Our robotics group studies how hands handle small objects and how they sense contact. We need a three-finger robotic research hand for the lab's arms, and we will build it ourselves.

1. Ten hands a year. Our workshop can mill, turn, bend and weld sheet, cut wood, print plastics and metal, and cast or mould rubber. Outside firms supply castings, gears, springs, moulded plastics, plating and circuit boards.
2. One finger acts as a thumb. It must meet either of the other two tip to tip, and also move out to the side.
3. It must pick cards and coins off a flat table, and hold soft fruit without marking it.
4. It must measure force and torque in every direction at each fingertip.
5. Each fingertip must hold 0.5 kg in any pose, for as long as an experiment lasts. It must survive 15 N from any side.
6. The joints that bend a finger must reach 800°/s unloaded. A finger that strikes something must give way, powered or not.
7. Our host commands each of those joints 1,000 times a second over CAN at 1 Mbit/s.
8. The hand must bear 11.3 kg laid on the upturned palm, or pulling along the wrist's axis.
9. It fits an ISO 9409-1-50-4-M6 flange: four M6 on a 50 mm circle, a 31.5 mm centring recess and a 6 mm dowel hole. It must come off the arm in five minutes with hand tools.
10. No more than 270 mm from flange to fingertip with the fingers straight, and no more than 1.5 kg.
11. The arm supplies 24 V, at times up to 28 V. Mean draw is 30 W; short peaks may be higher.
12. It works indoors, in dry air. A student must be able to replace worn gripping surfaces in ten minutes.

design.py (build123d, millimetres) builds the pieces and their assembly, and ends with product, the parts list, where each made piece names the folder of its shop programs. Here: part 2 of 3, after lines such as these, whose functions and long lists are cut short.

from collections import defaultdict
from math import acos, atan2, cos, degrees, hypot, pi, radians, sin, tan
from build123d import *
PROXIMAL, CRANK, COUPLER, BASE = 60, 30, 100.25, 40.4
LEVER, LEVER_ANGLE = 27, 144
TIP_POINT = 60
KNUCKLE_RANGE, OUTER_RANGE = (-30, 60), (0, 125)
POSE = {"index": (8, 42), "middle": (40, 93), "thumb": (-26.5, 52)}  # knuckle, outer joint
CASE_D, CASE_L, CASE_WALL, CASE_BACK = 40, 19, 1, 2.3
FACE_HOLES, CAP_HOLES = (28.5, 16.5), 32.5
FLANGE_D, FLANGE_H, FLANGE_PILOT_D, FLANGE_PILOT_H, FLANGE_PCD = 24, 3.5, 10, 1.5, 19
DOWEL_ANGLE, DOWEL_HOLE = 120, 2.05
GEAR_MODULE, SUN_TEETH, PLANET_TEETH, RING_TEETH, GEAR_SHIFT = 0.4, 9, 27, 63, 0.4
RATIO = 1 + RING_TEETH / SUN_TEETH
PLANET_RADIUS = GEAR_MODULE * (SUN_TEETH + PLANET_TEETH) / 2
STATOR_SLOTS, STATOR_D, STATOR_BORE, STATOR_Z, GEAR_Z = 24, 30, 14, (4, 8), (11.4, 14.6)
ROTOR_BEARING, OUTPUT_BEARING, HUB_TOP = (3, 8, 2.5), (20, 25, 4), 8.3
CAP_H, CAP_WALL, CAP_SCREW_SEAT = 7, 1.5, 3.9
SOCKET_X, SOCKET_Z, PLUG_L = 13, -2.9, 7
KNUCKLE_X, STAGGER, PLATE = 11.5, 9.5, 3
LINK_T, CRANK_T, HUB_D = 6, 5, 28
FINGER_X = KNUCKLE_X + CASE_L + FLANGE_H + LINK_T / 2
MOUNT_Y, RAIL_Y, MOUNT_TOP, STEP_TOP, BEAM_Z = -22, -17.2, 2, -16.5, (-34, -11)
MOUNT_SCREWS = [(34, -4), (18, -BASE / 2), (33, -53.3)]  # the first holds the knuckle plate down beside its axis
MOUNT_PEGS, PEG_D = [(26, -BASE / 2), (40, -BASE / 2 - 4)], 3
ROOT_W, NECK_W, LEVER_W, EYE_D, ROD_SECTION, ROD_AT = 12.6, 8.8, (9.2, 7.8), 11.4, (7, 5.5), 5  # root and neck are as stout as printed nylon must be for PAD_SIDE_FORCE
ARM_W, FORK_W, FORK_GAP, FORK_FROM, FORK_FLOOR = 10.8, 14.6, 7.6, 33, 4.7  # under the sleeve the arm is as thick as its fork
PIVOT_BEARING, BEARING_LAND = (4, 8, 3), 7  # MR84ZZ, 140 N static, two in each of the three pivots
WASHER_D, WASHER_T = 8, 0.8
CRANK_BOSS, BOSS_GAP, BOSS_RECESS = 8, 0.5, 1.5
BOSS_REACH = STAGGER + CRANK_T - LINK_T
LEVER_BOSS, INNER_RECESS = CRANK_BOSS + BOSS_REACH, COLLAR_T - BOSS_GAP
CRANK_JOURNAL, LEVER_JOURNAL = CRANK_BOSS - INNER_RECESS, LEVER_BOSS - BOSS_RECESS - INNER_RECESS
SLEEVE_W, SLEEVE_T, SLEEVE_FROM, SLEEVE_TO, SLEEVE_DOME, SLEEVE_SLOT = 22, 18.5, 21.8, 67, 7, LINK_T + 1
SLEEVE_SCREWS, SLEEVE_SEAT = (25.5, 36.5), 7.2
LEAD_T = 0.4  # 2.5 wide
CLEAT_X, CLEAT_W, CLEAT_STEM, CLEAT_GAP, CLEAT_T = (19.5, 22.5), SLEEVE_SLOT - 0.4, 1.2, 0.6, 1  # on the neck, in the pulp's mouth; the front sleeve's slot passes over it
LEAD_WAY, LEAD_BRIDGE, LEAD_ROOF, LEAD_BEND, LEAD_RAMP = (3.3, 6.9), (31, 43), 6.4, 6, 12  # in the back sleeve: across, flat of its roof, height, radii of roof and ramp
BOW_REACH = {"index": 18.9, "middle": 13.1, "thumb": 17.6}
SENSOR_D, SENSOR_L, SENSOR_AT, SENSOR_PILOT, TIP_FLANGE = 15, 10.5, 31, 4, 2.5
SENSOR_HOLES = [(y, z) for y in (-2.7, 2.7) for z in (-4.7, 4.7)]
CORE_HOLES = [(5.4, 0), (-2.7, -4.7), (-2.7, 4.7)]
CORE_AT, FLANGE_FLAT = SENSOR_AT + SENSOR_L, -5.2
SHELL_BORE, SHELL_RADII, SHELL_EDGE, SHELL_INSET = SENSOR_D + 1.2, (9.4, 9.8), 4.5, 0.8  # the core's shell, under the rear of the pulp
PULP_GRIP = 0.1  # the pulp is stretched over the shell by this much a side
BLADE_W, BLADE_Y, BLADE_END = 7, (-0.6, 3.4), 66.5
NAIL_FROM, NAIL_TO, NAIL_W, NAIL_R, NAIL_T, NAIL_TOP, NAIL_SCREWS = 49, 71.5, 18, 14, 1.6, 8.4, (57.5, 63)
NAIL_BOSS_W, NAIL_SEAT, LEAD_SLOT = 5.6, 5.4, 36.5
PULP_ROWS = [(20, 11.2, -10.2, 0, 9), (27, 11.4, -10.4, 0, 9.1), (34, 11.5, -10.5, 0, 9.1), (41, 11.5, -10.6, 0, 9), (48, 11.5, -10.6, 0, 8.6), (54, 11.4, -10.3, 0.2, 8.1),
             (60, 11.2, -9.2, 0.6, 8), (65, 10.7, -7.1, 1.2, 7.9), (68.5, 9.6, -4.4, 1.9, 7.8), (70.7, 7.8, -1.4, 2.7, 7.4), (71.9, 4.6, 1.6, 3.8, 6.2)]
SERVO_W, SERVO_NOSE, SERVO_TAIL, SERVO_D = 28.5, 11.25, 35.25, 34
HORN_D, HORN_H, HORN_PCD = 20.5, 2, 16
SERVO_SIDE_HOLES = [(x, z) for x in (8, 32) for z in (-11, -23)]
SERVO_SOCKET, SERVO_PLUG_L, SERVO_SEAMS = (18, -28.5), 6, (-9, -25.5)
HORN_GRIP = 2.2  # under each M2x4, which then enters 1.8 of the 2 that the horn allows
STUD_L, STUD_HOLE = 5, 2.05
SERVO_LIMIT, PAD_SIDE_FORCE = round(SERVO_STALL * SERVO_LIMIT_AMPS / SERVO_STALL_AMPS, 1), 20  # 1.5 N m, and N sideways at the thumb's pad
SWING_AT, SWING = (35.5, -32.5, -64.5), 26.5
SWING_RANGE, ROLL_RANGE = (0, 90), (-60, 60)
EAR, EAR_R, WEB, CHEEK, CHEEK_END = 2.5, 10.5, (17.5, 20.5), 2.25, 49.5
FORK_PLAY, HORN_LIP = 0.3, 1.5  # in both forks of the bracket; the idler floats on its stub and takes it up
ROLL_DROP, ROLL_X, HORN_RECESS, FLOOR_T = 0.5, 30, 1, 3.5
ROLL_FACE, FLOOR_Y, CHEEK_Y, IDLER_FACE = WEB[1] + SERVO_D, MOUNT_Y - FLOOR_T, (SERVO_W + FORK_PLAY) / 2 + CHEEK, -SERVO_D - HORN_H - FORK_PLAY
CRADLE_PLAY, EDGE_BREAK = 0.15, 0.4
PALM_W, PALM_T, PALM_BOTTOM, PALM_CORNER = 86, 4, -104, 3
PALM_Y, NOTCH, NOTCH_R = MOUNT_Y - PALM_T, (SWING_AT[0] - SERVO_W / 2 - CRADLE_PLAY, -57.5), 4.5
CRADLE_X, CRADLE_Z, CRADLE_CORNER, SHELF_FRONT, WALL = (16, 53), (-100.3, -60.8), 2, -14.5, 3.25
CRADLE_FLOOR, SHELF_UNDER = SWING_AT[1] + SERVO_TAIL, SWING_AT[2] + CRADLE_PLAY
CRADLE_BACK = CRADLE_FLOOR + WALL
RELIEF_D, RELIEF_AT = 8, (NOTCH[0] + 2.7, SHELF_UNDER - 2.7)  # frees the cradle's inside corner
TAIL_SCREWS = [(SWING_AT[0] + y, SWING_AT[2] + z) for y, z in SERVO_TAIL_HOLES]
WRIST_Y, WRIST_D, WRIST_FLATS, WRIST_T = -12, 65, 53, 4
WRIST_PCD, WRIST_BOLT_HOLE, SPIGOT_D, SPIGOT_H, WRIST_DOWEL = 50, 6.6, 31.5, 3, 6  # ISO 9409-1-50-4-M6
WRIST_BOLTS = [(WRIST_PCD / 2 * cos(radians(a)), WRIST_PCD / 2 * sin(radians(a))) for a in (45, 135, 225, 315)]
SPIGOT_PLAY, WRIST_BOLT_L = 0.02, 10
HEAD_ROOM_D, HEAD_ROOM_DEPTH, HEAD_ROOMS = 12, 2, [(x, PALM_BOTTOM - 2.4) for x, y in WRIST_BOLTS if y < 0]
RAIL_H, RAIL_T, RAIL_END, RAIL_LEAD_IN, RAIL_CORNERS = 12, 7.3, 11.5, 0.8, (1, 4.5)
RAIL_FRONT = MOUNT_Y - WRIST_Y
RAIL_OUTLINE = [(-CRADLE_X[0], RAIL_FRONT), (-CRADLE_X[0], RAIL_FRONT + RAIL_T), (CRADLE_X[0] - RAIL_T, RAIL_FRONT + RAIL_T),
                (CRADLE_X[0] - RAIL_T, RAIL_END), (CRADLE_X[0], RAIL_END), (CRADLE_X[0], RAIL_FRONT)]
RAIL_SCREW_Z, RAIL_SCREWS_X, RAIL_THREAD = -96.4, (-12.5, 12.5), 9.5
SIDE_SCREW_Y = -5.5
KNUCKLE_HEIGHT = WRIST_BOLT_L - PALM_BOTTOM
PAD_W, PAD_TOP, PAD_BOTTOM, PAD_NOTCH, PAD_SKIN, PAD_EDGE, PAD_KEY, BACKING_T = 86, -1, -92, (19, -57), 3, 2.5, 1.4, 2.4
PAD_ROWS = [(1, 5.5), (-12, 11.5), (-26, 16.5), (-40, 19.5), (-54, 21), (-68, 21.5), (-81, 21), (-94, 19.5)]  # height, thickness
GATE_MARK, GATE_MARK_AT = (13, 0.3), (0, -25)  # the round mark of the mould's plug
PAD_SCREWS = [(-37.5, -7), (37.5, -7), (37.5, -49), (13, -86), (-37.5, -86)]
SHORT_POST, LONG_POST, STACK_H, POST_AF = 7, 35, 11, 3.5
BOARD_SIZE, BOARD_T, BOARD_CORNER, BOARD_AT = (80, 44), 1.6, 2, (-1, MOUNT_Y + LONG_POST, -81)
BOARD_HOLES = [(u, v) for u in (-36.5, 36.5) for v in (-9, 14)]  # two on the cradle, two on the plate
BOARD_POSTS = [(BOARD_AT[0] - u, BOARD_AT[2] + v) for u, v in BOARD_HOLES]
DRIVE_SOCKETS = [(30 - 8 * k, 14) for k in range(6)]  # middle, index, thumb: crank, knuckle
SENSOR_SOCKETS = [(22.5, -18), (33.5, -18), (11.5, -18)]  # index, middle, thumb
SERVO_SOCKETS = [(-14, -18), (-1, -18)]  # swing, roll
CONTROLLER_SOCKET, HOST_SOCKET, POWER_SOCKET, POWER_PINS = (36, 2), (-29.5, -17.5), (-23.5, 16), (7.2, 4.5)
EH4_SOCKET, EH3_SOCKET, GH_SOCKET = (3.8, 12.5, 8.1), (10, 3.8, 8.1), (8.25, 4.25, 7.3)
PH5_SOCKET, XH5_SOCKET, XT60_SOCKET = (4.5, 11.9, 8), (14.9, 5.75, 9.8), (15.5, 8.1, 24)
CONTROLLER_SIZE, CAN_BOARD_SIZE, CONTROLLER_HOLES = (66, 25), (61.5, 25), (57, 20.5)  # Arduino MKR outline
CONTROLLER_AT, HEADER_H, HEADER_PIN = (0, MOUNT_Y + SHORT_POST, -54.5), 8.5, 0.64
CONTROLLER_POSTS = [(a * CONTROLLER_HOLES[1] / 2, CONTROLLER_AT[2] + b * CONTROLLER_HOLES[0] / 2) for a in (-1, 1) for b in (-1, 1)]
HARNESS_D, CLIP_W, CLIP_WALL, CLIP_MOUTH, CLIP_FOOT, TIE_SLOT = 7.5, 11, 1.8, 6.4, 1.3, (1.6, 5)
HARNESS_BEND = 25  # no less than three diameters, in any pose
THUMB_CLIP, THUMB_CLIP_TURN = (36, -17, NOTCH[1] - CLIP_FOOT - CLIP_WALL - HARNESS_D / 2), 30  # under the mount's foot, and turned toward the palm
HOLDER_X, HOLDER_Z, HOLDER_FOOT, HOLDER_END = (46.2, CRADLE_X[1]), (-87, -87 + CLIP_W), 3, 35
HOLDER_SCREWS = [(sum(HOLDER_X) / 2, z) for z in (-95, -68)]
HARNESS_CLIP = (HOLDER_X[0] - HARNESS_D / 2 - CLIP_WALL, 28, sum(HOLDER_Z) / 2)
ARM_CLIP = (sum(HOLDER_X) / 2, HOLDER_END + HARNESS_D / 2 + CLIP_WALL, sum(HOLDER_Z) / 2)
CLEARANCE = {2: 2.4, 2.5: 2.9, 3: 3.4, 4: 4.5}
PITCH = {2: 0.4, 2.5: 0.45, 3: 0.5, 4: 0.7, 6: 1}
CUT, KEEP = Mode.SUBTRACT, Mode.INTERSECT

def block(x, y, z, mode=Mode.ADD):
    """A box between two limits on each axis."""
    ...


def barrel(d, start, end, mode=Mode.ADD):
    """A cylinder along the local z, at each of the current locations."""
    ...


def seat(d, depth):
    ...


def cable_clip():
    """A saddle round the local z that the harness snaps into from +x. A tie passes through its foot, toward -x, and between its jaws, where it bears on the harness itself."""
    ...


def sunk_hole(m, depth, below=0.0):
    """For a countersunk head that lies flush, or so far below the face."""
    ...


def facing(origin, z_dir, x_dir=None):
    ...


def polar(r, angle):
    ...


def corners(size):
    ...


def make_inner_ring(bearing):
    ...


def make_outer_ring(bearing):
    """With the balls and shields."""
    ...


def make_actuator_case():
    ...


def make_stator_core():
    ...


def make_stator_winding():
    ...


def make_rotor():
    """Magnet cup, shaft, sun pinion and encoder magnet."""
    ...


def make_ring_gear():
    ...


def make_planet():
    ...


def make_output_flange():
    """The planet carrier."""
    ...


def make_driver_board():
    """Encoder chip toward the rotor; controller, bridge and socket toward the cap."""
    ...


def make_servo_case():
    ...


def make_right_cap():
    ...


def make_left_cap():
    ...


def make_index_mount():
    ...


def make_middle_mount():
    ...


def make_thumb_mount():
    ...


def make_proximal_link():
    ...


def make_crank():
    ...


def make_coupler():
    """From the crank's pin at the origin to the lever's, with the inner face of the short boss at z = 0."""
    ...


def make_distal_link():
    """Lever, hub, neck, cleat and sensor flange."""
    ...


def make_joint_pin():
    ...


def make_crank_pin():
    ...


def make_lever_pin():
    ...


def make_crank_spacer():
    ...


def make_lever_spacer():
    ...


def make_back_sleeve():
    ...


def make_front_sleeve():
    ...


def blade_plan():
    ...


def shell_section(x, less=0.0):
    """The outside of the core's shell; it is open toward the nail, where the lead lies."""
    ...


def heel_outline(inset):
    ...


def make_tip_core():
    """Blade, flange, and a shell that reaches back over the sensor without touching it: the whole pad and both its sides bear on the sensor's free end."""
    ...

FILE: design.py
def nail_plan(grow=0.0, past=0.0):
    with BuildSketch(Plane.XZ.offset(-SLEEVE_T)) as plan:
        with Locations((NAIL_FROM - grow, 0)):
            Rectangle(NAIL_TO - NAIL_FROM + grow + past, NAIL_W + 2 * grow, align=(Align.MIN, Align.CENTER))
        fillet(plan.vertices().group_by(Axis.X)[0], 7 + grow)
        fillet(plan.vertices().group_by(Axis.X)[-1], 4.5)
    return plan.sketch


def nail_boss_plan():
    with BuildSketch(Plane.XZ.offset(-BLADE_Y[1])) as plan:
        with Locations((sum(NAIL_SCREWS) / 2, 0)):
            SlotCenterToCenter(NAIL_SCREWS[1] - NAIL_SCREWS[0], NAIL_BOSS_W)
    return plan.sketch


NAIL_AXIS = facing((0, NAIL_TOP - NAIL_R, 0), (1, 0, 0))


def make_nail():
    with BuildPart() as nail:
        extrude(nail_plan(), SLEEVE_T)
        with Locations(NAIL_AXIS):
            barrel(2 * NAIL_R, 0, NAIL_TO + 1, KEEP)
            barrel(2 * (NAIL_R - NAIL_T), 0, NAIL_TO + 1, CUT)
        fillet(nail.faces().filter_by(GeomType.CYLINDER).sort_by(SortBy.AREA)[-1].edges(), 0.5)
        extrude(nail_boss_plan(), BLADE_Y[1] - NAIL_TOP + NAIL_T / 2)
        with Locations(*[facing((x, NAIL_SEAT, 0), (0, 1, 0)) for x in NAIL_SCREWS]):
            barrel(CLEARANCE[2], -NAIL_SEAT, 0, CUT)
            barrel(4, 0, NAIL_TOP, CUT)
    return nail.part


def pulp_section(x, half, low, mid, high):
    with BuildSketch(Plane.YZ.offset(x)) as section:
        with BuildLine():
            turns = [radians(180 + 22.5 * k) for k in range(16)]
            Spline([(mid + cos(t) * (high - mid if cos(t) > 0 else mid - low), half * sin(t)) for t in turns], periodic=True)
        make_face()
    return section.sketch


def make_pulp_outside():
    """The pulp's skin with the nail's bed."""
    with BuildPart() as bed:
        extrude(nail_plan(0.1, 8), SLEEVE_T)
        with Locations(NAIL_AXIS):
            barrel(2 * (NAIL_R - NAIL_T), 0, NAIL_TO + 10, CUT)
    with BuildPart() as skin:
        loft([pulp_section(*row) for row in PULP_ROWS])
        add(bed.part, mode=CUT)
        extrude(heel_outline(0), SLEEVE_W, both=True, mode=CUT)
    return skin.part


def make_pulp_room(start=PULP_ROWS[0][0]):
    """It grips the core's shell and blade; on the nail's side it spans the shell's opening, clear of the sensor."""
    with BuildPart() as room:
        extrude(shell_section(start, PULP_GRIP), CORE_AT + TIP_FLANGE - start, dir=(1, 0, 0))
        with Locations(facing((0, 0, 0), (1, 0, 0))):
            barrel(SHELL_BORE, start, CORE_AT)
            barrel(SENSOR_D, CORE_AT, CORE_AT + TIP_FLANGE + 2)
        extrude(blade_plan(), BLADE_Y[1] - BLADE_Y[0])
    return room.part


def make_pulp_openings():
    """Window for the nail's boss; slot and slit for the sensor's lead."""
    with BuildPart() as openings:
        extrude(nail_boss_plan(), -SLEEVE_T)
        with BuildSketch(Plane.XZ.offset(-SENSOR_D / 2 + 1)):
            with Locations((LEAD_SLOT, 0)):
                SlotOverall(6, 1.6, 90)
            with Locations((LEAD_SLOT, 0)):
                Rectangle(LEAD_SLOT - PULP_ROWS[0][0] + 1, 0.5, align=(Align.MAX, Align.CENTER))
        extrude(amount=-SLEEVE_T)
    return openings.part


def make_pulp():
    with BuildPart() as pulp:
        add(make_pulp_outside())
        add(make_pulp_room(), mode=CUT)
        add(make_pulp_openings(), mode=CUT)
    return pulp.part


# ================================================================ thumb base, palm and wrist
def make_thumb_bracket():
    """x runs out from the swing axis; z = 0 is the first servo's front face."""
    inside, top, bottom = CHEEK_Y - CHEEK, HORN_H + EAR, IDLER_FACE - EAR
    with BuildSketch() as ear:
        Circle(EAR_R)
        Polygon(polar(EAR_R, -108), (WEB[0], -CHEEK_Y), (WEB[0], CHEEK_Y), polar(EAR_R, 108), align=None)
    with BuildSketch() as lip:  # it stops on the rim of the horn or idler, and so lines up the screw holes
        add(ear.sketch)
        Circle((HORN_D + FORK_PLAY) / 2, mode=CUT)
        with Locations((4, 0)):
            Rectangle(WEB[0], 2 * CHEEK_Y, align=(Align.MIN, Align.CENTER), mode=KEEP)
    with BuildPart() as bracket:
        block((WEB[0], CHEEK_END), (-CHEEK_Y, CHEEK_Y), (bottom, top))
        fillet(bracket.edges().filter_by(Axis.Y).group_by(Axis.X)[-1], 2)
        with BuildSketch(Plane.XY.offset(bottom)):  # room for the second servo, with a lead-in at each cheek
            mouth = [(WEB[1], inside), (CHEEK_END - 2, inside), (CHEEK_END, inside + 0.8)]
            Polygon(*[(x, -y) for x, y in mouth], *mouth[::-1], align=None)
        extrude(amount=top - bottom, mode=CUT)
        for face, way in ((HORN_H, 1), (IDLER_FACE, -1)):
            extrude(Pos(0, 0, face) * ear.sketch, EAR, dir=(0, 0, way))
            extrude(Pos(0, 0, face) * lip.sketch, HORN_LIP, dir=(0, 0, -way))
            with BuildSketch(Plane.XZ):  # lead-in at the ear's nose
                Polygon((-EAR_R, face), (-EAR_R, face + 0.8 * way), (2 - EAR_R, face), align=None)
            extrude(amount=EAR_R, both=True, mode=CUT)
        with BuildSketch(Plane.XZ):  # windows for the servo's plugs
            with Locations((ROLL_FACE + SERVO_SOCKET[1], -ROLL_DROP - SERVO_SOCKET[0])):
                RectangleRounded(7, 13, 2)
        extrude(amount=CHEEK_Y, both=True, mode=CUT)
        for side in (-1, 1):
            with Locations(*[facing((ROLL_FACE + z, side * CHEEK_Y, -ROLL_DROP - x), (0, side, 0)) for x, z in SERVO_SIDE_HOLES]):
                barrel(CLEARANCE[2.5], -CHEEK, 0, CUT)
        barrel(8.5, bottom, top, CUT)
        with PolarLocations(HORN_PCD / 2, 8):
            barrel(CLEARANCE[2], HORN_H, top, CUT)
            barrel(4.3, HORN_H + HORN_GRIP, top, CUT)
        with Locations(facing((0, 0, bottom), (0, 0, -1), (1, 0, 0))), PolarLocations(HORN_PCD / 2, 4, 45):
            sunk_hole(2, EAR, EAR - HORN_GRIP)
    return bracket.part


def across_palm(y):
    """A plane with the hand's x and z, which looks out of the palm."""
    return Plane.XZ.offset(-y)


# corners (x, z, radius), clockwise as seen from the palm
PALM_OUTLINE = [(-PALM_W / 2, PALM_BOTTOM, PALM_CORNER), (-PALM_W / 2, 0, PALM_CORNER), (PALM_W / 2, 0, PALM_CORNER), (PALM_W / 2, NOTCH[1], 1), (*NOTCH, NOTCH_R), (NOTCH[0], PALM_BOTTOM, 1)]
MOUNT_SCREW_HOLES, MOUNT_PEG_HOLES = ([(s * x, z) for s in (-1, 1) for x, z in spots] for spots in (MOUNT_SCREWS, MOUNT_PEGS))
PLATE_THREADS, CRADLE_THREADS = [*PAD_SCREWS, *CONTROLLER_POSTS, *BOARD_POSTS[2:]], BOARD_POSTS[:2]


def make_palm_frame():
    """One piece of aluminium: the plate that carries both fingers, and behind its notch the swing servo's cradle, with side wall, shelf and tail wall."""
    past = 2 * PALM_W
    with BuildPart() as frame:
        with BuildSketch(across_palm(MOUNT_Y)), Locations((sum(CRADLE_X) / 2, sum(CRADLE_Z) / 2)):
            RectangleRounded(CRADLE_X[1] - CRADLE_X[0], CRADLE_Z[1] - CRADLE_Z[0], CRADLE_CORNER)
        extrude(amount=MOUNT_Y - CRADLE_BACK)
        with BuildSketch(across_palm(SHELF_FRONT)), Locations(NOTCH):  # room for the thumb bracket to swing
            RectangleRounded(past, past, NOTCH_R, align=(Align.MIN, Align.MAX))
        extrude(amount=SHELF_FRONT - MOUNT_Y, mode=CUT)
        with BuildSketch(across_palm(MOUNT_Y)) as plate:
            Polygon(*[corner[:2] for corner in PALM_OUTLINE[::-1]], align=None)
            for x, z, radius in PALM_OUTLINE:
                fillet(plate.vertices().sort_by_distance((x, z, 0))[0], radius)
        extrude(amount=PALM_T)
        chamfer(frame.edges().group_by(Axis.Y)[0], EDGE_BREAK)
        with BuildSketch(across_palm(CRADLE_FLOOR)):  # room for the servo
            with Locations((NOTCH[0], SHELF_UNDER)):
                Rectangle(past, past, align=(Align.MIN, Align.MAX))
            with Locations(RELIEF_AT):
                Circle(RELIEF_D / 2)
        extrude(amount=CRADLE_FLOOR - PALM_Y, mode=CUT)
        chamfer(frame.edges().filter_by(Axis.X).sort_by_distance((SWING_AT[0], SHELF_FRONT, SHELF_UNDER))[0], EDGE_BREAK)
        with Locations(across_palm(PALM_Y).location):
            with Locations(*HEAD_ROOMS):  # for the heads of the front wrist bolts
                barrel(HEAD_ROOM_D, -HEAD_ROOM_DEPTH, 0, CUT)
            with Locations(*MOUNT_SCREW_HOLES):
                sunk_hole(2.5, PALM_T)
            with Locations(*PLATE_THREADS):
                barrel(2, -PALM_T, 0, CUT)
            with Locations(*[(x, RAIL_SCREW_Z) for x in RAIL_SCREWS_X]):
                barrel(CLEARANCE[4], -PALM_T, 0, CUT)
        with Locations(*[facing((x, MOUNT_Y, z), (0, 1, 0)) for x, z in MOUNT_PEG_HOLES]):
            seat(PEG_D, PALM_T)
        for d, spots in ((CLEARANCE[2.5], TAIL_SCREWS), (2, CRADLE_THREADS), (2.5, HOLDER_SCREWS)):
            with Locations(across_palm(CRADLE_FLOOR).location), Locations(*spots):
                barrel(d, -WALL, 0, CUT)
        with Locations(facing((0, SIDE_SCREW_Y, RAIL_SCREW_Z), (1, 0, 0))):
            barrel(4, CRADLE_X[0], NOTCH[0], CUT)
    return frame.part


def make_cable_holder():
    """On the back of the cradle: a clip for the thumb's harness, tied in, and one for the arm's cable, which is tied in on the arm"""
    (x, low), (_, high) = HOLDER_SCREWS
    with BuildPart() as holder:
        with BuildSketch(across_palm(CRADLE_BACK)), Locations((x, (low + high) / 2)):
            SlotCenterToCenter(high - low, HOLDER_X[1] - HOLDER_X[0], 90)
            with Locations((0, (high - low) / 2), (0, (low - high) / 2)):
                Circle(CLEARANCE[2.5] / 2, mode=CUT)
        extrude(amount=-HOLDER_FOOT)
        with BuildSketch(Plane.YZ.offset(HOLDER_X[0])):
            foot, knee = CRADLE_BACK + HOLDER_FOOT, 4
            Polygon((foot, HOLDER_Z[0] - knee), (foot + knee, HOLDER_Z[0]), (HOLDER_END, HOLDER_Z[0]), (HOLDER_END, HOLDER_Z[1]), (foot + knee, HOLDER_Z[1]), (foot, HOLDER_Z[1] + knee), align=None)
        extrude(amount=HOLDER_X[1] - HOLDER_X[0])
        for spot, mouth in ((HARNESS_CLIP, (-1, 0, 0)), (ARM_CLIP, (0, 1, 0))):
            with Locations(facing(spot, (0, 0, 1), mouth)):
                cable_clip()
    return holder.part


RAIL_SCREW_H = WRIST_T + RAIL_SCREW_Z - PALM_BOTTOM


def make_wrist_plate():
    """z = 0 is the face that bears on the arm's ISO 9409-1-50-4-M6 flange. Nothing stands over the dowel's hole."""
    with BuildPart() as plate:
        with BuildSketch():
            Circle(WRIST_D / 2)
            Rectangle(WRIST_D, WRIST_FLATS, mode=KEEP)
        extrude(amount=WRIST_T)
        barrel(SPIGOT_D - SPIGOT_PLAY, -SPIGOT_H, 0)
        chamfer(plate.edges().group_by(Axis.Z)[0] + plate.edges().group_by(Axis.Z)[-1], EDGE_BREAK)
        with BuildSketch(Plane.XY.offset(WRIST_T)) as rail:
            Polygon(*RAIL_OUTLINE[::-1], align=None)
            for k, corner in enumerate(RAIL_OUTLINE):
                fillet(rail.vertices().sort_by_distance((*corner, 0))[0], RAIL_CORNERS[k == 2])
        extrude(amount=RAIL_H)
        chamfer(plate.edges().group_by(Axis.Z)[-1], RAIL_LEAD_IN)
        with Locations(*WRIST_BOLTS):
            barrel(WRIST_BOLT_HOLE, 0, WRIST_T, CUT)
        with Locations((-WRIST_PCD / 2, 0)):
            barrel(WRIST_DOWEL, 0, WRIST_T, CUT)
        with Locations(*[facing((x, RAIL_FRONT, RAIL_SCREW_H), (0, 1, 0)) for x in RAIL_SCREWS_X]):
            barrel(4, 0, RAIL_THREAD, CUT)
            barrel(4 - PITCH[4], 0, RAIL_THREAD + 2 * PITCH[4], CUT)
        with Locations(facing((CRADLE_X[0], SIDE_SCREW_Y - WRIST_Y, RAIL_SCREW_H), (1, 0, 0))):
            barrel(CLEARANCE[4], -RAIL_T, 0, CUT)
    return plate.part


def pad_plan(inset):
    """The pad's own frame: x across the palm, y along the fingers, z out of the palm."""
    half, (nx, ny) = PAD_W / 2 - inset, (PAD_NOTCH[0] - inset, PAD_NOTCH[1] + inset)
    with BuildSketch() as plan:
        Polygon((-half, PAD_TOP - inset), (-half, PAD_BOTTOM + inset), (nx, PAD_BOTTOM + inset), (nx, ny), (half, ny), (half, PAD_TOP - inset), align=None)
        fillet(plan.vertices(), 3)
    return plan.sketch


def pad_section(y, half, high):
    shoulder = [(half, -1), (half - 0.3, 0.5 * high), (half - 1.8, 0.79 * high), (half - 6, 0.94 * high), (half - 16, 0.99 * high)]
    with BuildSketch(Plane.XZ.offset(-y)) as section:
        with BuildLine():
            Spline([*shoulder, (0, high), *[(-x, z) for x, z in shoulder[::-1]]])
            Line((-half, -1), (half, -1))
        make_face()
    return section.sketch


def make_pad_dome(inset):
    with BuildPart() as dome:
        loft([pad_section(y, PAD_W / 2 + 0.6 - inset, high - inset) for y, high in PAD_ROWS])
        extrude(pad_plan(inset), 30, mode=KEEP)
    return dome.part


def make_palm_backing():
    with BuildPart() as backing:
        add(make_pad_dome(PAD_SKIN))
        with BuildSketch(), Locations(*PAD_SCREWS):  # pockets for the screws
            RectangleRounded(11, 13, 2.5)
        extrude(amount=30, mode=CUT)
        extrude(pad_plan(1), BACKING_T)
        chamfer(backing.edges().group_by(Axis.Z)[0], PAD_KEY)  # the silicone runs under this edge
        with Locations(*PAD_SCREWS):
            barrel(CLEARANCE[2], 0, BACKING_T, CUT)
    return backing.part


def make_pad_outside():
    with BuildPart() as mark:
        with Locations(GATE_MARK_AT):
            barrel(GATE_MARK[0], 0, 30)
        add(make_pad_dome(GATE_MARK[1]), mode=CUT)
    with BuildPart() as pad:
        add(make_pad_dome(0))
        fillet(pad.faces().filter_by(GeomType.BSPLINE)[0].edges(), PAD_EDGE)
        add(mark.part, mode=CUT)
        with Locations(*PAD_SCREWS):
            barrel(4.6, BACKING_T, 30, CUT)
            barrel(CLEARANCE[2], 0, BACKING_T, CUT)
    return pad.part


def make_palm_pad():
    with BuildPart() as pad:
        add(make_pad_outside())
        add(make_palm_backing(), mode=CUT)
    return pad.part


def make_distribution_board():
    with BuildPart() as board:
        with BuildSketch():
            RectangleRounded(*BOARD_SIZE, BOARD_CORNER)
            with Locations(*BOARD_HOLES):
                Circle(1.1, mode=CUT)
            with Locations(POWER_SOCKET), GridLocations(POWER_PINS[0], 0, 2, 1):  # pins of the XT60 inlet
                Circle(POWER_PINS[1] / 2, mode=CUT)
        extrude(amount=BOARD_T)
    return board.part


# ================================================================ places and order of assembly
places, bodies = defaultdict(list), defaultdict(list)
joins, joints, loops, couples, drives, tools = [], [], [], [], [], []


def point(frame, *at):
    return [round(v, 3) for v in (frame * Pos(*at)).position]


def heading(frame, *way):
    return [round(v, 5) for v in ((frame * Pos(*way)).position - frame.position).normalized()]


def lay(piece, body, *spots):
    """Places copies of a piece on a body, and gives their names."""
    names = [f"{piece}-{len(places[piece]) + k + 1}" for k in range(len(spots))]
    places[piece] += spots
    bodies[body] += names
    return names


def put(names, frame=None, way=(0, 0, 1), travel=15):
    return {"put": names, "from": heading(frame, *way), "travel": travel} if frame else {"put": names}


def put_along(names, frame, *moves):
    """Several straight moves in the frame, from the place outward."""
    return {"put": names, "path": [[round(v, 3) for v in (frame * Pos(*move)).position - frame.position] for move in moves]}


def fit(piece, body, spots, travel=15):
    """Places copies that all come in along their own z, as one step."""
    return put(lay(piece, body, *spots), spots[0], travel=travel)


def fit_inserts(m, body, host, spots):
    step = fit(f"Insert M{m}", body, spots, 8)
    joins.extend([name, host, "press"] for name in step["put"])  # knurled brass, melted into the nylon
    return step


def fit_bearing(frame, outer_body, housing, inner_body):
    """The bearing stands on the frame's xy plane and comes in along its z: pressed into its seat, and sliding on its pin."""
    outer, inner = lay("Pivot bearing outer ring", outer_body, frame), lay("Pivot bearing inner ring", inner_body, frame)
    joins.append([*outer, housing, "press"])
    return put(outer + inner, frame, travel=8)


def fit_tie(body, host, clip):
    names = lay("Cable tie", body, clip)
    joins.append([*names, host, "tie"])
    return {"put": names, "in_place": "tied"}


def hinge(name, on, moves, frame, way, **more):
    joints.append({"name": name, "type": "hinge", "on": on, "moves": moves, "at": point(frame, 0, 0, 0), "axis": heading(frame, *way), **more})


def along(flexion):
    return Vector(0, -sin(radians(flexion)), cos(radians(flexion)))


def lever_eye(knuckle, outer):
    return PROXIMAL * along(knuckle) + LEVER * along(knuckle + outer - LEVER_ANGLE)


def crank_angle(knuckle, outer):
    """Closes the five-bar: the crank's angle from the straight finger toward the back of the hand."""
    span = lever_eye(knuckle, outer) + Vector(0, 0, BASE)
    return degrees(atan2(span.Y, span.Z) + acos((CRANK ** 2 + span.length ** 2 - COUPLER ** 2) / (2 * CRANK * span.length)))


FLIP = Rot(180, 0, 0)
HAND = Pos(0, 0, KNUCKLE_HEIGHT)
SWING_SERVO = HAND * facing(SWING_AT, (0, 0, 1), (0, 1, 0))
BRACKET = HAND * Pos(*SWING_AT) * Rot(0, 0, -SWING)
ROLL_SERVO = BRACKET * facing((ROLL_FACE, 0, -ROLL_DROP), (1, 0, 0), (0, 0, -1))
THUMB = BRACKET * facing((ROLL_FACE + HORN_H - HORN_RECESS - FLOOR_Y, -ROLL_X, BASE / 2 - ROLL_DROP), (0, 0, 1), (0, -1, 0))
WRIST = HAND * Pos(0, WRIST_Y, PALM_BOTTOM - WRIST_T)
PAD = HAND * facing((0, PALM_Y, 0), (0, -1, 0), (1, 0, 0))
BOARD = HAND * facing(BOARD_AT, (0, 1, 0), (-1, 0, 0))
CONTROLLER = HAND * facing(CONTROLLER_AT, (0, 1, 0), (0, 0, 1))
MODULES = {"index": (HAND, 1, "palm"), "middle": (HAND, -1, "palm"), "thumb": (THUMB, -1, "thumb mount")}  # frame, side, body


def link_frame(finger, outer):
    """Frame of the sleeve, or with outer of the distal link."""
    module, side, _ = MODULES[finger]
    knuckle, bend = POSE[finger]
    return module * facing(Vector(side * FINGER_X, 0, 0) + outer * PROXIMAL * along(knuckle), (-1, 0, 0), along(knuckle + outer * bend))

def build_actuator(joint, base, link, case, turn, side):
    """One actuator in its mount, with cap, plug and dowel. Gives the steps."""
    carrier, rotor_body = case * Rot(0, 0, turn), f"{joint} rotor"
    unit = {name: lay(name, base, case)[0] for name in ("Actuator case", "Stator core", "Stator winding", "Ring gear", "Driver board")}
    rotor, = lay("Rotor", rotor_body, case * Rot(0, 0, RATIO * turn))
    flange, = lay("Output flange", link, carrier)
    parts = [*unit.values(), rotor, flange]
    for z in (CASE_BACK, HUB_TOP - ROTOR_BEARING[2]):
        parts += lay("Rotor bearing outer ring", base, case * Pos(0, 0, z)) + lay("Rotor bearing inner ring", rotor_body, case * Pos(0, 0, z))
    output_seat = case * Pos(0, 0, CASE_L - OUTPUT_BEARING[2])
    parts += lay("Output bearing outer ring", base, output_seat) + lay("Output bearing inner ring", link, output_seat)
    hinge(rotor_body, base, rotor_body, case * Pos(0, 0, CASE_BACK + ROTOR_BEARING[2]), (0, 0, side))
    couples.append({"follows": rotor_body, "drive": joint, "ratio": RATIO, "between": [rotor, flange], "unit": True})
    for k in range(3):
        name, spot = f"{joint} planet {k + 1}", carrier * Rot(0, 0, 120 * k) * Pos(PLANET_RADIUS, 0, 0) * Rot(0, 0, -turn * RING_TEETH / PLANET_TEETH)
        parts += lay("Planet gear", name, spot)
        hinge(name, link, name, spot * Pos(0, 0, sum(GEAR_Z) / 2), (0, 0, side))
        couples.append({"follows": name, "drive": joint, "ratio": -RING_TEETH / PLANET_TEETH, "between": [parts[-1], flange], "unit": True})
    # rated at 1.4 A; peak at 4.1 A in the winding, which is 2.7 A from the supply; 225 rpm at the flange
    drives.append({"joint": joint, "by": [unit["Actuator case"], flange], "rated": 0.43, "peak": 1.27, "speed": 1350, "brake": False})
    steps = [put(parts, case, (0, 0, -1), 30),
             fit("Screw M2.5x8 countersunk", base, [case * Pos(x, y, CASE_L + PLATE) for x, y in corners(FACE_HOLES)]),
             put(lay("Right cap" if side > 0 else "Left cap", base, case), case, (0, 0, -1), 10),
             fit("Screw M2x6 cap", base, [case * Pos(0, s * CAP_HOLES / 2, -CAP_SCREW_SEAT) * FLIP for s in (-1, 1)]),
             fit("Drive plug", base, [case * facing((SOCKET_X, 0, SOCKET_Z), (1, 0, 0), (0, 1, 0))]),
             fit("Dowel 2x6", link, [carrier * Pos(*polar(FLANGE_PCD / 2, DOWEL_ANGLE), CASE_L + FLANGE_H - 3)])]
    joins.extend([[*steps[-2]["put"], unit["Driver board"], "press"], [*steps[-1]["put"], flange, "press"]])
    return steps


def build_pin(piece, body, face, thick):
    """A pivot pin on a link's outer face, screwed from behind. Gives the steps."""
    behind = face * Pos(0, 0, -thick) * FLIP
    return [fit(piece, body, [face]), fit("Pivot washer", body, [behind]), fit("Screw M2.5x5 cap", body, [behind * Pos(0, 0, WASHER_T)])]


def build_finger(finger):
    """Gives the groups that are built aside, and the steps that fill the finger's mount."""
    module, side, base = MODULES[finger]
    knuckle, outer = POSE[finger]
    crank, out = crank_angle(knuckle, outer), (side, 0, 0)
    proximal_body, distal_body, crank_body, coupler_body = (f"{finger} {name}" for name in ("proximal", "distal", "crank", "coupler"))
    sleeve, tip = link_frame(finger, 0), link_frame(finger, 1)
    knuckle_case = module * facing((side * KNUCKLE_X, 0, 0), out, (0, 1, 0))
    crank_case = module * facing((side * (KNUCKLE_X + STAGGER), 0, -BASE), out, (0, 1, 0))
    knuckle_turn, crank_turn = side * (90 + knuckle), side * (90 - crank)
    knuckle_hub = knuckle_case * Rot(0, 0, knuckle_turn) * Pos(0, 0, CASE_L + FLANGE_H + LINK_T / 2)
    crank_hub = crank_case * Rot(0, 0, crank_turn) * Pos(0, 0, CASE_L + FLANGE_H + CRANK_T / 2)
    crank_eye, lever = CRANK * along(-crank) - Vector(0, 0, BASE), lever_eye(knuckle, outer)
    rod = module * facing(crank_eye + Vector(side * (FINGER_X + LINK_T / 2 + BOSS_REACH + BOSS_GAP), 0, 0), out, lever - crank_eye)
    outer_joint = knuckle_hub * Pos(PROXIMAL, 0, 0)

    first = {f"{finger} crank": round(crank - 90, 1)}
    if finger == "thumb":  # it closes fully once it has rolled in front of the palm
        first["thumb roll"] = 45
    hinge(f"{finger} knuckle", base, proximal_body, knuckle_hub, (0, 0, side), range=[round(a - knuckle, 1) for a in KNUCKLE_RANGE], after=first)
    # The crank turns from 30 to 136 degrees, and homes on the mount's hard stop at 140. The controller narrows this with the knuckle's angle, to keep the outer joint in its range
    hinge(f"{finger} crank", base, crank_body, crank_hub, (0, 0, side), range=[round(crank - crank_angle(0, a), 1) for a in OUTER_RANGE], after={f"{finger} knuckle": -knuckle})
    # The loop sets these two. The outer joint ends where the lever lies on the fork's floor, and where the neck meets the sleeve
    hinge(f"{finger} outer joint", proximal_body, distal_body, outer_joint, (0, 0, side))
    hinge(f"{finger} crank pivot", crank_body, coupler_body, rod * Pos(0, 0, CRANK_BOSS / 2), (0, 0, side))
    loops.append({"between": [coupler_body, distal_body], "at": point(rod, COUPLER, 0, 0), "axis": heading(rod, 0, 0, side)})

    # distal link with sensor, core and pin
    distal, = lay("Distal link", distal_body, tip)
    core, = lay("Tip core", distal_body, tip)
    lever_steps = build_pin("Lever pin", distal_body, rod * Pos(COUPLER, 0, -BOSS_REACH - BOSS_GAP), LINK_T)
    groups = [{"group": f"{finger} core", "steps": [put([core]), fit_inserts(2, distal_body, core, [tip * facing((x, BLADE_Y[1], 0), (0, 1, 0)) for x in NAIL_SCREWS])]},
              {"group": f"{finger} tip", "steps": [
                  put([distal]), put(lay("Tip sensor", distal_body, tip), tip, (1, 0, 0)),
                  *[put_along(lay("Screw M2x6 cap", distal_body, *[tip * facing((SENSOR_AT - TIP_FLANGE, y, z), (-1, 0, 0)) for y, z in SENSOR_HOLES if s * z > 0]),
                              tip, (-6.5, 0, 0), (0, 0, 10 * s)) for s in (-1, 1)],
                  put([f"@{finger} core"], tip, (1, 0, 0), 25),
                  fit("Screw M2x6 cap", distal_body, [tip * facing((CORE_AT + TIP_FLANGE, y, z), (1, 0, 0)) for y, z in CORE_HOLES], 30), *lever_steps]}]

    # outer joint, sleeve, pulp and nail
    proximal, = lay("Proximal link", proximal_body, knuckle_hub)
    joint_pin, = lay("Joint pin", distal_body, outer_joint)
    joins.append([joint_pin, distal, "press"])
    front, = lay("Front sleeve", proximal_body, sleeve)
    back, = lay("Back sleeve", proximal_body, sleeve)
    pulp, = lay("Pulp", distal_body, tip)
    groups.append({"group": f"{finger} sleeve", "steps": [put([front]), fit_inserts(2, proximal_body, front, [sleeve * facing((x, 0.4 - SLEEVE_T / 2, 0), (0, -1, 0)) for x in SLEEVE_SCREWS])]})
    steps = [put([proximal]), put([f"@{finger} tip"], sleeve, (1, 0, 0), 20), put([joint_pin], outer_joint, travel=18)]
    for cheek in (outer_joint, outer_joint * FLIP):
        steps.append(fit_bearing(cheek * Pos(0, 0, FORK_W / 2 - PIVOT_BEARING[2]), proximal_body, proximal, distal_body))
    steps += [put_along([half], sleeve, (0, 13 * way, 0), (-16, 0, 0), (0, 0, 30 * side)) for half, way in ((f"@{finger} sleeve", -1), (back, 1))]
    steps += [fit("Screw M2x16 cap", proximal_body, [sleeve * facing((x, SLEEVE_SEAT, 0), (0, 1, 0)) for x in SLEEVE_SCREWS], 20),
              put([pulp], tip, (1, 0, 0), 55), put(lay("Nail", distal_body, tip), tip, (0, 1, 0)),
              fit("Screw M2x5 cap", distal_body, [tip * facing((x, NAIL_SEAT, 0), (0, 1, 0)) for x in NAIL_SCREWS])]
    groups.append({"group": f"{finger} finger", "steps": steps})
    tools.append({"on": pulp, "at": point(tip, TIP_POINT, 0, 0), "payload_kg": 0.5})  # the pad presses 3 to 7 N at rated torque, 10 to 19 N at peak

    # crank and coupler
    crank_steps = build_pin("Crank pin", crank_body, rod * Pos(0, 0, -BOSS_GAP), CRANK_T)
    groups.append({"group": f"{finger} crank set", "steps": [put(lay("Crank", crank_body, crank_hub)), *crank_steps]})
    coupler, = lay("Coupler", coupler_body, rod)
    steps, ends, width = [put([coupler])], [], PIVOT_BEARING[2]
    for boss, journal, spacer, body in ((rod * Pos(0, 0, INNER_RECESS), CRANK_JOURNAL, "Crank spacer", crank_body),
                                        (rod * Pos(COUPLER, 0, INNER_RECESS - BOSS_REACH), LEVER_JOURNAL, "Lever spacer", distal_body)):
        steps += [fit_bearing(boss * Pos(0, 0, width) * FLIP, coupler_body, coupler, body),
                  fit(spacer, body, [boss * Pos(0, 0, width)], 18),
                  fit_bearing(boss * Pos(0, 0, journal - width), coupler_body, coupler, body)]
        ends.append(fit("Screw M2.5x5 button", body, [boss * Pos(0, 0, journal)]))
    groups.append({"group": f"{finger} coupler set", "steps": steps})

    steps = build_actuator(f"{finger} crank", base, crank_body, crank_case, crank_turn, side)
    steps += build_actuator(f"{finger} knuckle", base, proximal_body, knuckle_case, knuckle_turn, side)
    for group, body, hub, thick in (("finger", proximal_body, knuckle_hub, LINK_T), ("crank set", crank_body, crank_hub, CRANK_T)):
        steps += [put([f"@{finger} {group}"], hub, travel=30),
                  fit("Screw M3x8 countersunk", body, [hub * Pos(*polar(FLANGE_PCD / 2, a), CRANK_T - thick / 2) for a in (60, 180, 300)])]
    return groups, steps + [put([f"@{finger} coupler set"], rod, travel=25), *ends]


def build_servo(joint, base, link, frame, turn, limits, idler):
    """Gives the servo's parts."""
    parts = lay("Servo case", base, frame) + lay("Servo horn", link, frame * Rot(0, 0, turn))
    if idler:
        parts += lay("Servo idler", link, frame * Rot(0, 0, turn) * Pos(0, 0, IDLER_FACE + HORN_H) * FLIP)
    hinge(joint, base, link, frame, (0, 0, -1 if idler else 1), range=limits)
    # peak is what the stored current limit allows
    drives.append({"joint": joint, "by": parts[:2], "rated": 0.82, "peak": SERVO_LIMIT, "speed": 276, "brake": False})
    return parts


def servo_socket(frame, side):
    return frame * facing((SERVO_SOCKET[0], side * (SERVO_W / 2 - 8), SERVO_SOCKET[1]), (0, side, 0), (1, 0, 0))


def fit_servo_plug(body, case, frame, side):
    step = fit("Servo plug", body, [servo_socket(frame, side)])
    joins.append([*step["put"], case, "press"])
    return step


def build_hand():
    """Gives the order of assembly."""
    frame, = lay("Palm frame", "palm", HAND)
    order, filling = [], {}
    for finger in MODULES:
        groups, filling[finger] = build_finger(finger)
        order += groups
    for finger in ("index", "middle"):
        mount, = lay(f"{finger.title()} mount", "palm", HAND)
        spots = [HAND * facing((MODULES[finger][1] * x, MOUNT_Y, z), (0, -1, 0)) for x, z in MOUNT_SCREWS]
        order.append({"group": f"{finger} module", "steps": [put([mount]), fit_inserts(2.5, "palm", mount, spots), *filling[finger]]})

    # thumb
    swing = build_servo("thumb swing", "palm", "thumb bracket", SWING_SERVO, -90 - SWING, [a - SWING for a in SWING_RANGE], True)
    roll = build_servo("thumb roll", "thumb bracket", "thumb mount", ROLL_SERVO, 0, list(ROLL_RANGE), False)
    on_horn = lambda frame, start, step, z: [frame * Pos(*polar(HORN_PCD / 2, a), z) for a in range(start, 360, step)]
    order.append({"group": "thumb module", "steps": [
        put(roll), fit("Horn stud", "thumb mount", on_horn(ROLL_SERVO, 0, 90, STUD_L), 8), put(lay("Thumb mount", "thumb mount", THUMB), ROLL_SERVO),
        fit("Screw M2x4 countersunk", "thumb mount", on_horn(ROLL_SERVO, 45, 90, HORN_H + HORN_GRIP), 50), *filling["thumb"],
        fit_tie("thumb mount", "Thumb mount-1", THUMB * facing((-THUMB_CLIP[0], *THUMB_CLIP[1:]), (*polar(-1, THUMB_CLIP_TURN), 0), (0, 0, -1)))]})
    order.append({"group": "thumb", "steps": [
        put(swing), put(lay("Thumb bracket", "thumb bracket", BRACKET), BRACKET, (1, 0, 0), 35),
        fit("Screw M2x4 pan", "thumb bracket", on_horn(BRACKET, 0, 45, HORN_H + HORN_GRIP)),
        fit("Screw M2x4 countersunk", "thumb bracket", on_horn(BRACKET * FLIP, 45, 90, HORN_GRIP - IDLER_FACE)),
        put(["@thumb module"], ROLL_SERVO, travel=35),
        *[fit("Screw M2.5x5 button", "thumb bracket", [ROLL_SERVO * facing((x, s * CHEEK_Y, z), (0, s, 0)) for x, z in SERVO_SIDE_HOLES], 8) for s in (-1, 1)],
        fit_servo_plug("thumb bracket", roll[0], ROLL_SERVO, -1), fit_servo_plug("palm", swing[0], SWING_SERVO, -1)]})

    # distribution board and pad
    board, = lay("Distribution board", "palm", BOARD)
    steps, top = [put([board])], BOARD * Pos(0, 0, BOARD_T)
    for piece, spots in (("Drive socket", DRIVE_SOCKETS), ("Servo socket", SERVO_SOCKETS), ("Sensor socket", SENSOR_SOCKETS),
                         ("Controller socket", [CONTROLLER_SOCKET]), ("Host socket", [HOST_SOCKET]), ("Power socket", [POWER_SOCKET])):
        steps.append(fit(piece, "palm", [top * Pos(*spot) for spot in spots]))
        joins.extend([name, board, "solder"] for name in steps[-1]["put"])
    order.append({"group": "board", "steps": steps})
    backing, = lay("Palm backing", "palm", PAD)
    pad, = lay("Palm pad", "palm", PAD)
    joins.append([pad, backing, "overmould"])
    order.append({"group": "pad", "steps": [put([backing]), {"put": [pad], "in_place": "poured"}]})

    # the hand, on the bench
    behind = lambda spots, y: [HAND * facing((x, y, z), (0, 1, 0)) for x, z in spots]
    shield_y = CONTROLLER_AT[1] + BOARD_T + STACK_H
    steps = [put([frame]), fit("Short standoff", "palm", behind(CONTROLLER_POSTS, MOUNT_Y)), fit("Servo controller", "palm", [CONTROLLER], 30),
             fit("Stack standoff", "palm", behind(CONTROLLER_POSTS, CONTROLLER_AT[1] + BOARD_T)), fit("CAN board", "palm", [CONTROLLER * Pos(0, 0, BOARD_T + STACK_H)], 20),
             fit("Screw M2x5 pan", "palm", behind(CONTROLLER_POSTS, shield_y + BOARD_T))]
    joins.append([*steps[4]["put"], *steps[2]["put"], "press"])
    for finger in ("index", "middle"):
        steps += [put_along([f"@{finger} module"], HAND, (0, 3, 0), (MODULES[finger][1] * 60, 0, 0)),
                  fit("Screw M2.5x8 countersunk", "palm", [HAND * facing((MODULES[finger][1] * x, PALM_Y, z), (0, -1, 0)) for x, z in MOUNT_SCREWS])]
    steps += [put(["@thumb"], HAND, (0, -1, 0), 45), fit("Screw M2.5x6 button", "palm", behind(TAIL_SCREWS, CRADLE_BACK)),
              fit("Short standoff", "palm", behind(BOARD_POSTS[:2], CRADLE_BACK)), fit("Long standoff", "palm", behind(BOARD_POSTS[2:], MOUNT_Y), 45),
              put(["@board"], BOARD, travel=30), fit("Screw M2x5 pan", "palm", behind(BOARD_POSTS, BOARD_AT[1] + BOARD_T), 30),
              put(lay("Cable holder", "palm", HAND), HAND, (0, 1, 0), 35), fit("Screw M2.5x6 button", "palm", behind(HOLDER_SCREWS, CRADLE_BACK + HOLDER_FOOT), 40),
              fit_tie("palm", "Cable holder-1", HAND * facing(HARNESS_CLIP, (0, 0, 1), (-1, 0, 0))),
              put(["@pad"], PAD), fit("Screw M2x6 cap", "palm", [PAD * Pos(*spot, BACKING_T) for spot in PAD_SCREWS], 25)]
    order.append({"group": "hand", "steps": steps})

    # The bare wrist plate is bolted to the arm. The finished hand is lowered onto it, and comes off again by the same three screws.
    return order + [put(lay("Wrist plate", "palm", WRIST)), fit("Wrist bolt", "palm", [WRIST * Pos(x, y, WRIST_T) for x, y in WRIST_BOLTS], 25), put(["@hand"], HAND, travel=25),
                    fit("Frame screw", "palm", [PAD * Pos(x, RAIL_SCREW_Z) for x in RAIL_SCREWS_X], 35),
                    fit("Frame screw", "palm", [HAND * facing((CRADLE_X[0] - RAIL_T, SIDE_SCREW_Y, RAIL_SCREW_Z), (-1, 0, 0))], 65)]


# ================================================================ cables
RED_LEAD, BLACK_LEAD = "#c8202c rubber", "black rubber"


def via(body, frame, at, way):
    return [body, point(frame, *at), heading(frame, *way)]


def to_socket(spot, socket):
    """The end of a lead, in its plug on the distribution board."""
    return via("palm", BOARD, (*spot, BOARD_T + socket[2]), (0, 0, -1))


def on_palm(*course):
    return [via("palm", HAND, at, way) for at, way in course]


def on_thumb(*course):
    return [via("thumb mount", THUMB, at, way) for at, way in course]


def beside(course, first, rest):
    """The same course, moved over: at its first plug by one offset, and from there on by another."""
    return [[body, [round(a + b, 3) for a, b in zip(at, rest if k else first)], way] for k, (body, at, way) in enumerate(course)]


def harness_bend(at, way, toward, angles):
    """Places and ways on a bend of the harness that passes at along way. Its centre lies level with at, in the direction toward."""
    at, way, inward = Vector(at), Vector(way), Vector(*polar(1, toward))
    return [(tuple(at + HARNESS_BEND * (way * sin(a) + inward * (1 - cos(a)))), tuple(way * cos(a) + inward * sin(a))) for a in map(radians, angles)]


def thumb_harness(aside):
    """Under the thumb's crank actuator and through its clip, in a service loop of 190 behind the thumb, up through the holder's clip, and over toward the board."""
    way, up = Vector(*polar(-1, THUMB_CLIP_TURN)), Vector(0, 0, 1)
    clip, holder = Vector(-THUMB_CLIP[0], THUMB_CLIP[1], THUMB_CLIP[2] + aside), Vector(HARNESS_CLIP) + Vector(aside, 0, 0)
    return [*on_thumb(*harness_bend(clip - way * CLIP_W / 2, way, 90 + THUMB_CLIP_TURN, (-60, -30, 0)), (tuple(clip + way * CLIP_W / 2), tuple(way)), ((-82, -26, aside - 59), (-1, 0.1, 0.1))),
            via("thumb bracket", BRACKET, (47, 86, aside - 44), (-0.6, 0.8, -0.1)),
            *on_palm(((93 + aside, 50, aside / 2 - 111), (-0.9, 0.3, -0.1)), *harness_bend(holder - up * CLIP_W / 2, up, 40, (-90, -60, -30, 0)), *harness_bend(holder + up * CLIP_W / 2, up, 135, (0, 25, 50)))]


def sensor_lead(finger, onward):
    """Flat lead: under the pulp's slit and the neck's cleat, over the outer joint in a free bow, under the back sleeve's bridge, and in a loop behind the knuckle.
    It is glued down at the cleat and under the bridge, and slides nowhere. The bow is longer than the joint needs at its stop, and bends to no less than R7."""
    inner, half = MODULES[finger][1], POSE[finger][1] / 2
    over_sensor, on_neck, on_arm, beside_lever = *[(size + LEAD_T) / 2 for size in (SENSOR_D, NECK_W, ARM_W)], inner * sum(LEAD_WAY) / 2
    bow = lambda axis, angle: ((axis + BOW_REACH[finger] * cos(radians(angle)), BOW_REACH[finger] * sin(radians(angle)), beside_lever), (*polar(1, angle + 90), 0))
    tip = [((LEAD_SLOT, over_sensor, 0), (-1, 0, 0.1 * inner)), ((SENSOR_AT - TIP_FLANGE, over_sensor, 0.9 * inner), (-1, -0.1, 0.15 * inner)),
           *[((x, on_neck, inner * z), (-1, 0, 0.15 * inner)) for x, z in zip(CLEAT_X[::-1], (1.9, 2.4))], bow(0, 80 + half)]
    link = [bow(PROXIMAL, 100 - half), *[((x, on_arm, beside_lever), (-1, 0, 0)) for x in LEAD_BRIDGE[::-1]], ((SLEEVE_FROM + 2.5, SLEEVE_T / 2, beside_lever), (-0.5, 0.9, 0))]
    return [*[via(f"{finger} distal", link_frame(finger, 1), *p) for p in tip], *[via(f"{finger} proximal", link_frame(finger, 0), *p) for p in link], *onward]


def arch_to(spot, socket, rise, side=(0, 1)):
    """The last bow of a lead, from the given side (x, z) down into its plug."""
    x, y, z = BOARD_AT[0] - spot[0], BOARD_AT[1] + BOARD_T + socket[2], BOARD_AT[2] + spot[1]
    return [*on_palm(((x + rise * side[0], y + rise, z + rise * side[1]), (-side[0], 0, -side[1]))), to_socket(spot, socket)]


def build_cables():
    plug_y, plug_x = SOCKET_X + PLUG_L, KNUCKLE_X + SOCKET_Z
    under_thumb = on_thumb(((-26.5, 34.5, -40), (-0.4, 0.2, -0.8)), ((-28.5, 31, -57), (0.2, -0.6, -0.8)), ((-22.5, 18.5, -63.5), (0.6, -0.9, 0)))
    bow = lambda k, rise, side: arch_to(DRIVE_SOCKETS[k], EH4_SOCKET, rise, side)[0]
    drive_courses = [  # as the sockets lie
        [*on_palm(((-plug_x - STAGGER, plug_y, -BASE), (0, 1, 0))), bow(0, 12, (0.45, 0.9))],
        [*on_palm(((-plug_x, plug_y, 0), (0, 1, 0)), ((-11, 36, -16), (-0.1, 0.1, -1))), bow(1, 17, (0.3, 1))],
        [*on_palm(((plug_x + STAGGER, plug_y, -BASE), (0, 1, 0)), ((8, 32, -47), (-0.8, 0.1, -0.55))), bow(2, 11, (0.85, 0.55))],
        [*on_palm(((plug_x, plug_y, 0), (0, 1, 0)), ((6, 36, -16), (-0.2, 0.1, -1))), bow(3, 17, (0.25, 1))],
        [*on_thumb(((-plug_x - STAGGER, plug_y, -BASE), (-0.1, 1, -0.2)), ((-21, 30, -47), (-0.3, 0.5, -0.8)), ((-23.5, 30.5, -60), (0, -0.45, -0.9)), ((-21, 19.5, -67.5), (0.3, -1, -0.1))),
         *thumb_harness(-1.6), *on_palm(((21, 42, -49), (-0.9, 0.3, 0.1)), ((5, 41, -55), (-0.6, -0.4, -0.7)))],
        [*on_thumb(((-plug_x, plug_y, 0), (-0.3, 0.8, -0.5)), ((-17, 28, -19), (-0.2, 0, -0.9))), *under_thumb,
         *thumb_harness(1.6), *on_palm(((26, 42.5, -52.5), (-0.9, 0.4, -0.1)), ((11.5, 40, -60), (-0.6, -0.7, -0.7)))]]
    cables = []
    for course, spot in zip(drive_courses, DRIVE_SOCKETS):
        back = beside(course, (0, 0, -2.8), (1.6, 1.8, 0) if course[0][0] == "palm" else (0, 2.4, 0)) + [to_socket((spot[0], spot[1] - 3.5), EH4_SOCKET)]
        cables += [{"d": 3.4, "finish": RED_LEAD, "through": [*course, to_socket(spot, EH4_SOCKET)]}, {"d": 1.6, "finish": BLACK_LEAD, "through": back}]
    cables += [{"d": 4, "finish": BLACK_LEAD, "through": [*under_thumb, thumb_harness(1.6)[0]]}, {"d": HARNESS_D, "finish": BLACK_LEAD, "through": thumb_harness(0)}]

    # behind the knuckle each sensor's lead has the slack for the knuckle's whole range
    slack = lambda s, x: on_palm(((s * 25, 24, 14), (-0.4 * s, 0.8, -0.6)), ((s * 21, 38, -4), (-0.2 * s, 0.1, -1)), ((s * 13, 32, -20), (-0.7 * s, -0.5, -0.5)), ((x / 4, 25, -32), (-0.3, 0, -1)), ((x, 24, -62), (-0.2, 0, -1)))
    onward = {"index": slack(1, -19), "middle": slack(-1, -27),
              "thumb": [*on_thumb(((-26, 26, 12), (1, 0.3, 0)), ((-20, 27, 18), (0.2, 0.2, 1)), ((-17, 33, 24), (0.2, 1, 0)), ((-15, 39, 14), (0, 0, -1)),
                                  ((-21, 31, -19), (-0.2, -0.1, -1)), ((-27, 31, -48), (-0.1, -0.2, -1)), ((-23, 18, -61.5), (0.4, -1, -0.2))), *thumb_harness(0),
                        *on_palm(((22, 46, -49), (-1, 0.3, 0)), ((-4, 46, -62), (-0.5, -0.1, -1)))]}
    for finger, spot in zip(MODULES, SENSOR_SOCKETS):
        cables.append({"d": LEAD_T, "finish": "white rubber", "through": sensor_lead(finger, onward[finger] + arch_to(spot, GH_SOCKET, 13))})

    # five wires from the board, over its top edge, to the controller's port and the CAN board's terminal
    over = [to_socket(CONTROLLER_SOCKET, PH5_SOCKET)[:2] + [heading(BOARD, 0, 0, 1)], *on_palm(((-37.5, 28, -72), (0, 0, 1)), ((-33, 25, -55), (0.8, -0.1, 0.6)), ((-8, 22, -52), (0.8, -0.3, 0.5)))]
    port = [*over, *on_palm(((0, 8, -24), (0, -0.8, 0.6)), ((0, -6, -20.5), (0, -1, 0))), via("palm", CONTROLLER, (CONTROLLER_SIZE[0] / 2 - 5, 0, BOARD_T + 3), (-1, 0, 0))]
    bus = [*over, via("palm", CONTROLLER, (CAN_BOARD_SIZE[0] / 2 - 8.5, 0, 2 * BOARD_T + STACK_H + 5), (0, 0, -1))]
    for k, finish, course in ((-2, RED_LEAD, port), (-1, BLACK_LEAD, port), (0, "white rubber", port), (1, "yellow rubber", bus), (2, "green rubber", bus)):
        cables.append({"d": 1, "finish": finish, "through": beside(course, (0, 0, 2 * k), (0.8 * k, 0.8 * k, 0))})

    # three wires to each servo; those of the second leave the bracket's window, cross the first servo and pass under the swing axis
    for k in (-1, 0, 1):
        end = lambda spot, rise: arch_to((spot[0] + 2.5 * k, spot[1]), EH3_SOCKET, rise + 1.4 * k, (1, -0.2))
        cables.append({"d": 1.2, "finish": BLACK_LEAD, "through": [
            via("palm", servo_socket(SWING_SERVO, -1), (2.5 * k, 0, SERVO_PLUG_L), (0, 0, 1)),
            *on_palm(((58, -4, -96 + 1.3 * k), (0, 1, -0.3)), ((48, 14, -102 + 1.3 * k), (-0.8, 0.6, 0))), *end(SERVO_SOCKETS[0], 6)]})
        cables.append({"d": 1.2, "finish": BLACK_LEAD, "through": [
            via("thumb bracket", servo_socket(ROLL_SERVO, -1), (2.5 * k, 0, SERVO_PLUG_L), (0, 0, 1)),
            via("thumb bracket", BRACKET, (19, -21, -19 - 2 * k), (-1, 0, -0.2)), via("thumb bracket", BRACKET, (9 + 1.3 * k, -18, -36), (0, 0.3, -1)),
            *on_palm(((38 + 1.3 * k, -33, -106.5), (0.3, 1, 0)), ((43, 8, -106 + 1.3 * k), (-0.3, 1, 0))), *end(SERVO_SOCKETS[1], 11)]})
    return cables


def pose(seconds, swing, roll, **fingers):
    move = {"thumb swing": swing - SWING, "thumb roll": roll}
    for finger, angles in fingers.items():
        move[f"{finger} knuckle"] = angles[0] - POSE[finger][0]
        move[f"{finger} crank"] = round(crank_angle(*POSE[finger]) - crank_angle(*angles), 1)
    return {"move": move, "seconds": seconds}


show = [pose(1, 5, 0, index=(-10, 20), middle=(-10, 20), thumb=(-25, 35)),  # open
        pose(1, 90, 2, index=(10, 35), middle=(0, 25), thumb=(-28, 40)),  # the thumb comes round
        pose(0.8, 90, 2, index=(39, 32), middle=(10, 35), thumb=(-28, 56)),  # tip to tip with the index finger
        pose(0.6, 90, 2, index=(5, 25), middle=(10, 35), thumb=(-28, 40)),
        pose(1, 90, 34, index=(5, 25), middle=(38, 47), thumb=(-28, 54)),  # and with the middle finger
        pose(0.6, 90, 20, index=(5, 25), middle=(5, 25), thumb=(-28, 40)),
        pose(1, 20, -20, index=(55, 85), middle=(55, 85), thumb=(-10, 50)),  # the fingers curl toward the palm
        pose(1, SWING, 0, **POSE)]


def copies(piece, shape):
    return [spot * shape for spot in places[piece]]


def tapped(m, holes):
    return [{"male": False, "d": m, "pitch": PITCH[m], "from": list(a), "to": list(b)} for a, b in holes]


def made(folder, material, finish, **more):
    return {"folder": folder, "material": material, "finish": finish, **more}


def bought(name, finish, material, grams, **more):
    return {"bought": name, "finish": finish, "material": material, "grams": grams, **more}


if __name__ == "__main__":
    order = build_hand()
    assembly = Compound(children=[
        *copies("Palm frame", make_palm_frame()),  # Palm frame
        *copies("Wrist plate", make_wrist_plate()),  # Wrist plate
        *copies("Palm backing", make_palm_backing()),  # Palm backing
        *copies("Palm pad", make_palm_pad()),  # Palm pad
        *copies("Index mount", make_index_mount()),  # Index mount
        *copies("Middle mount", make_middle_mount()),  # Middle mount
        *copies("Thumb mount", make_thumb_mount()),  # Thumb mount
        *copies("Thumb bracket", make_thumb_bracket()),  # Thumb bracket
        *copies("Cable holder", make_cable_holder()),  # Cable holder
        *copies("Right cap", make_right_cap()),  # Right cap
        *copies("Left cap", make_left_cap()),  # Left cap
        *copies("Proximal link", make_proximal_link()),  # Proximal link
        *copies("Crank", make_crank()),  # Crank
        *copies("Coupler", make_coupler()),  # Coupler
        *copies("Distal link", make_distal_link()),  # Distal link
        *copies("Front sleeve", make_front_sleeve()),  # Front sleeve
        *copies("Back sleeve", make_back_sleeve()),  # Back sleeve
        *copies("Tip core", make_tip_core()),  # Tip core
        *copies("Pulp", make_pulp()),  # Pulp
        *copies("Nail", make_nail()),  # Nail
        *copies("Crank pin", make_crank_pin()),  # Crank pin
        *copies("Lever pin", make_lever_pin()),  # Lever pin
        *copies("Crank spacer", make_crank_spacer()),  # Crank spacer
        *copies("Lever spacer", make_lever_spacer()),  # Lever spacer
        *copies("Joint pin", make_joint_pin()),  # Joint pin
        *copies("Distribution board", make_distribution_board()),  # Distribution board
        *copies("Actuator case", make_actuator_case()),  # Actuator case
        *copies("Stator core", make_stator_core()),  # Stator core
        *copies("Stator winding", make_stator_winding()),  # Stator winding
        *copies("Rotor", make_rotor()),  # Rotor
        *copies("Ring gear", make_ring_gear()),  # Ring gear
        *copies("Planet gear", make_planet()),  # Planet gear
        *copies("Output flange", make_output_flange()),  # Output flange
        *copies("Driver board", make_driver_board()),  # Driver board
        *copies("Rotor bearing inner ring", make_inner_ring(ROTOR_BEARING)),  # Rotor bearing inner ring
        *copies("Rotor bearing outer ring", make_outer_ring(ROTOR_BEARING)),  # Rotor bearing outer ring
        *copies("Output bearing inner ring", make_inner_ring(OUTPUT_BEARING)),  # Output bearing inner ring
        *copies("Output bearing outer ring", make_outer_ring(OUTPUT_BEARING)),  # Output bearing outer ring
        *copies("Servo case", make_servo_case()),  # Servo case
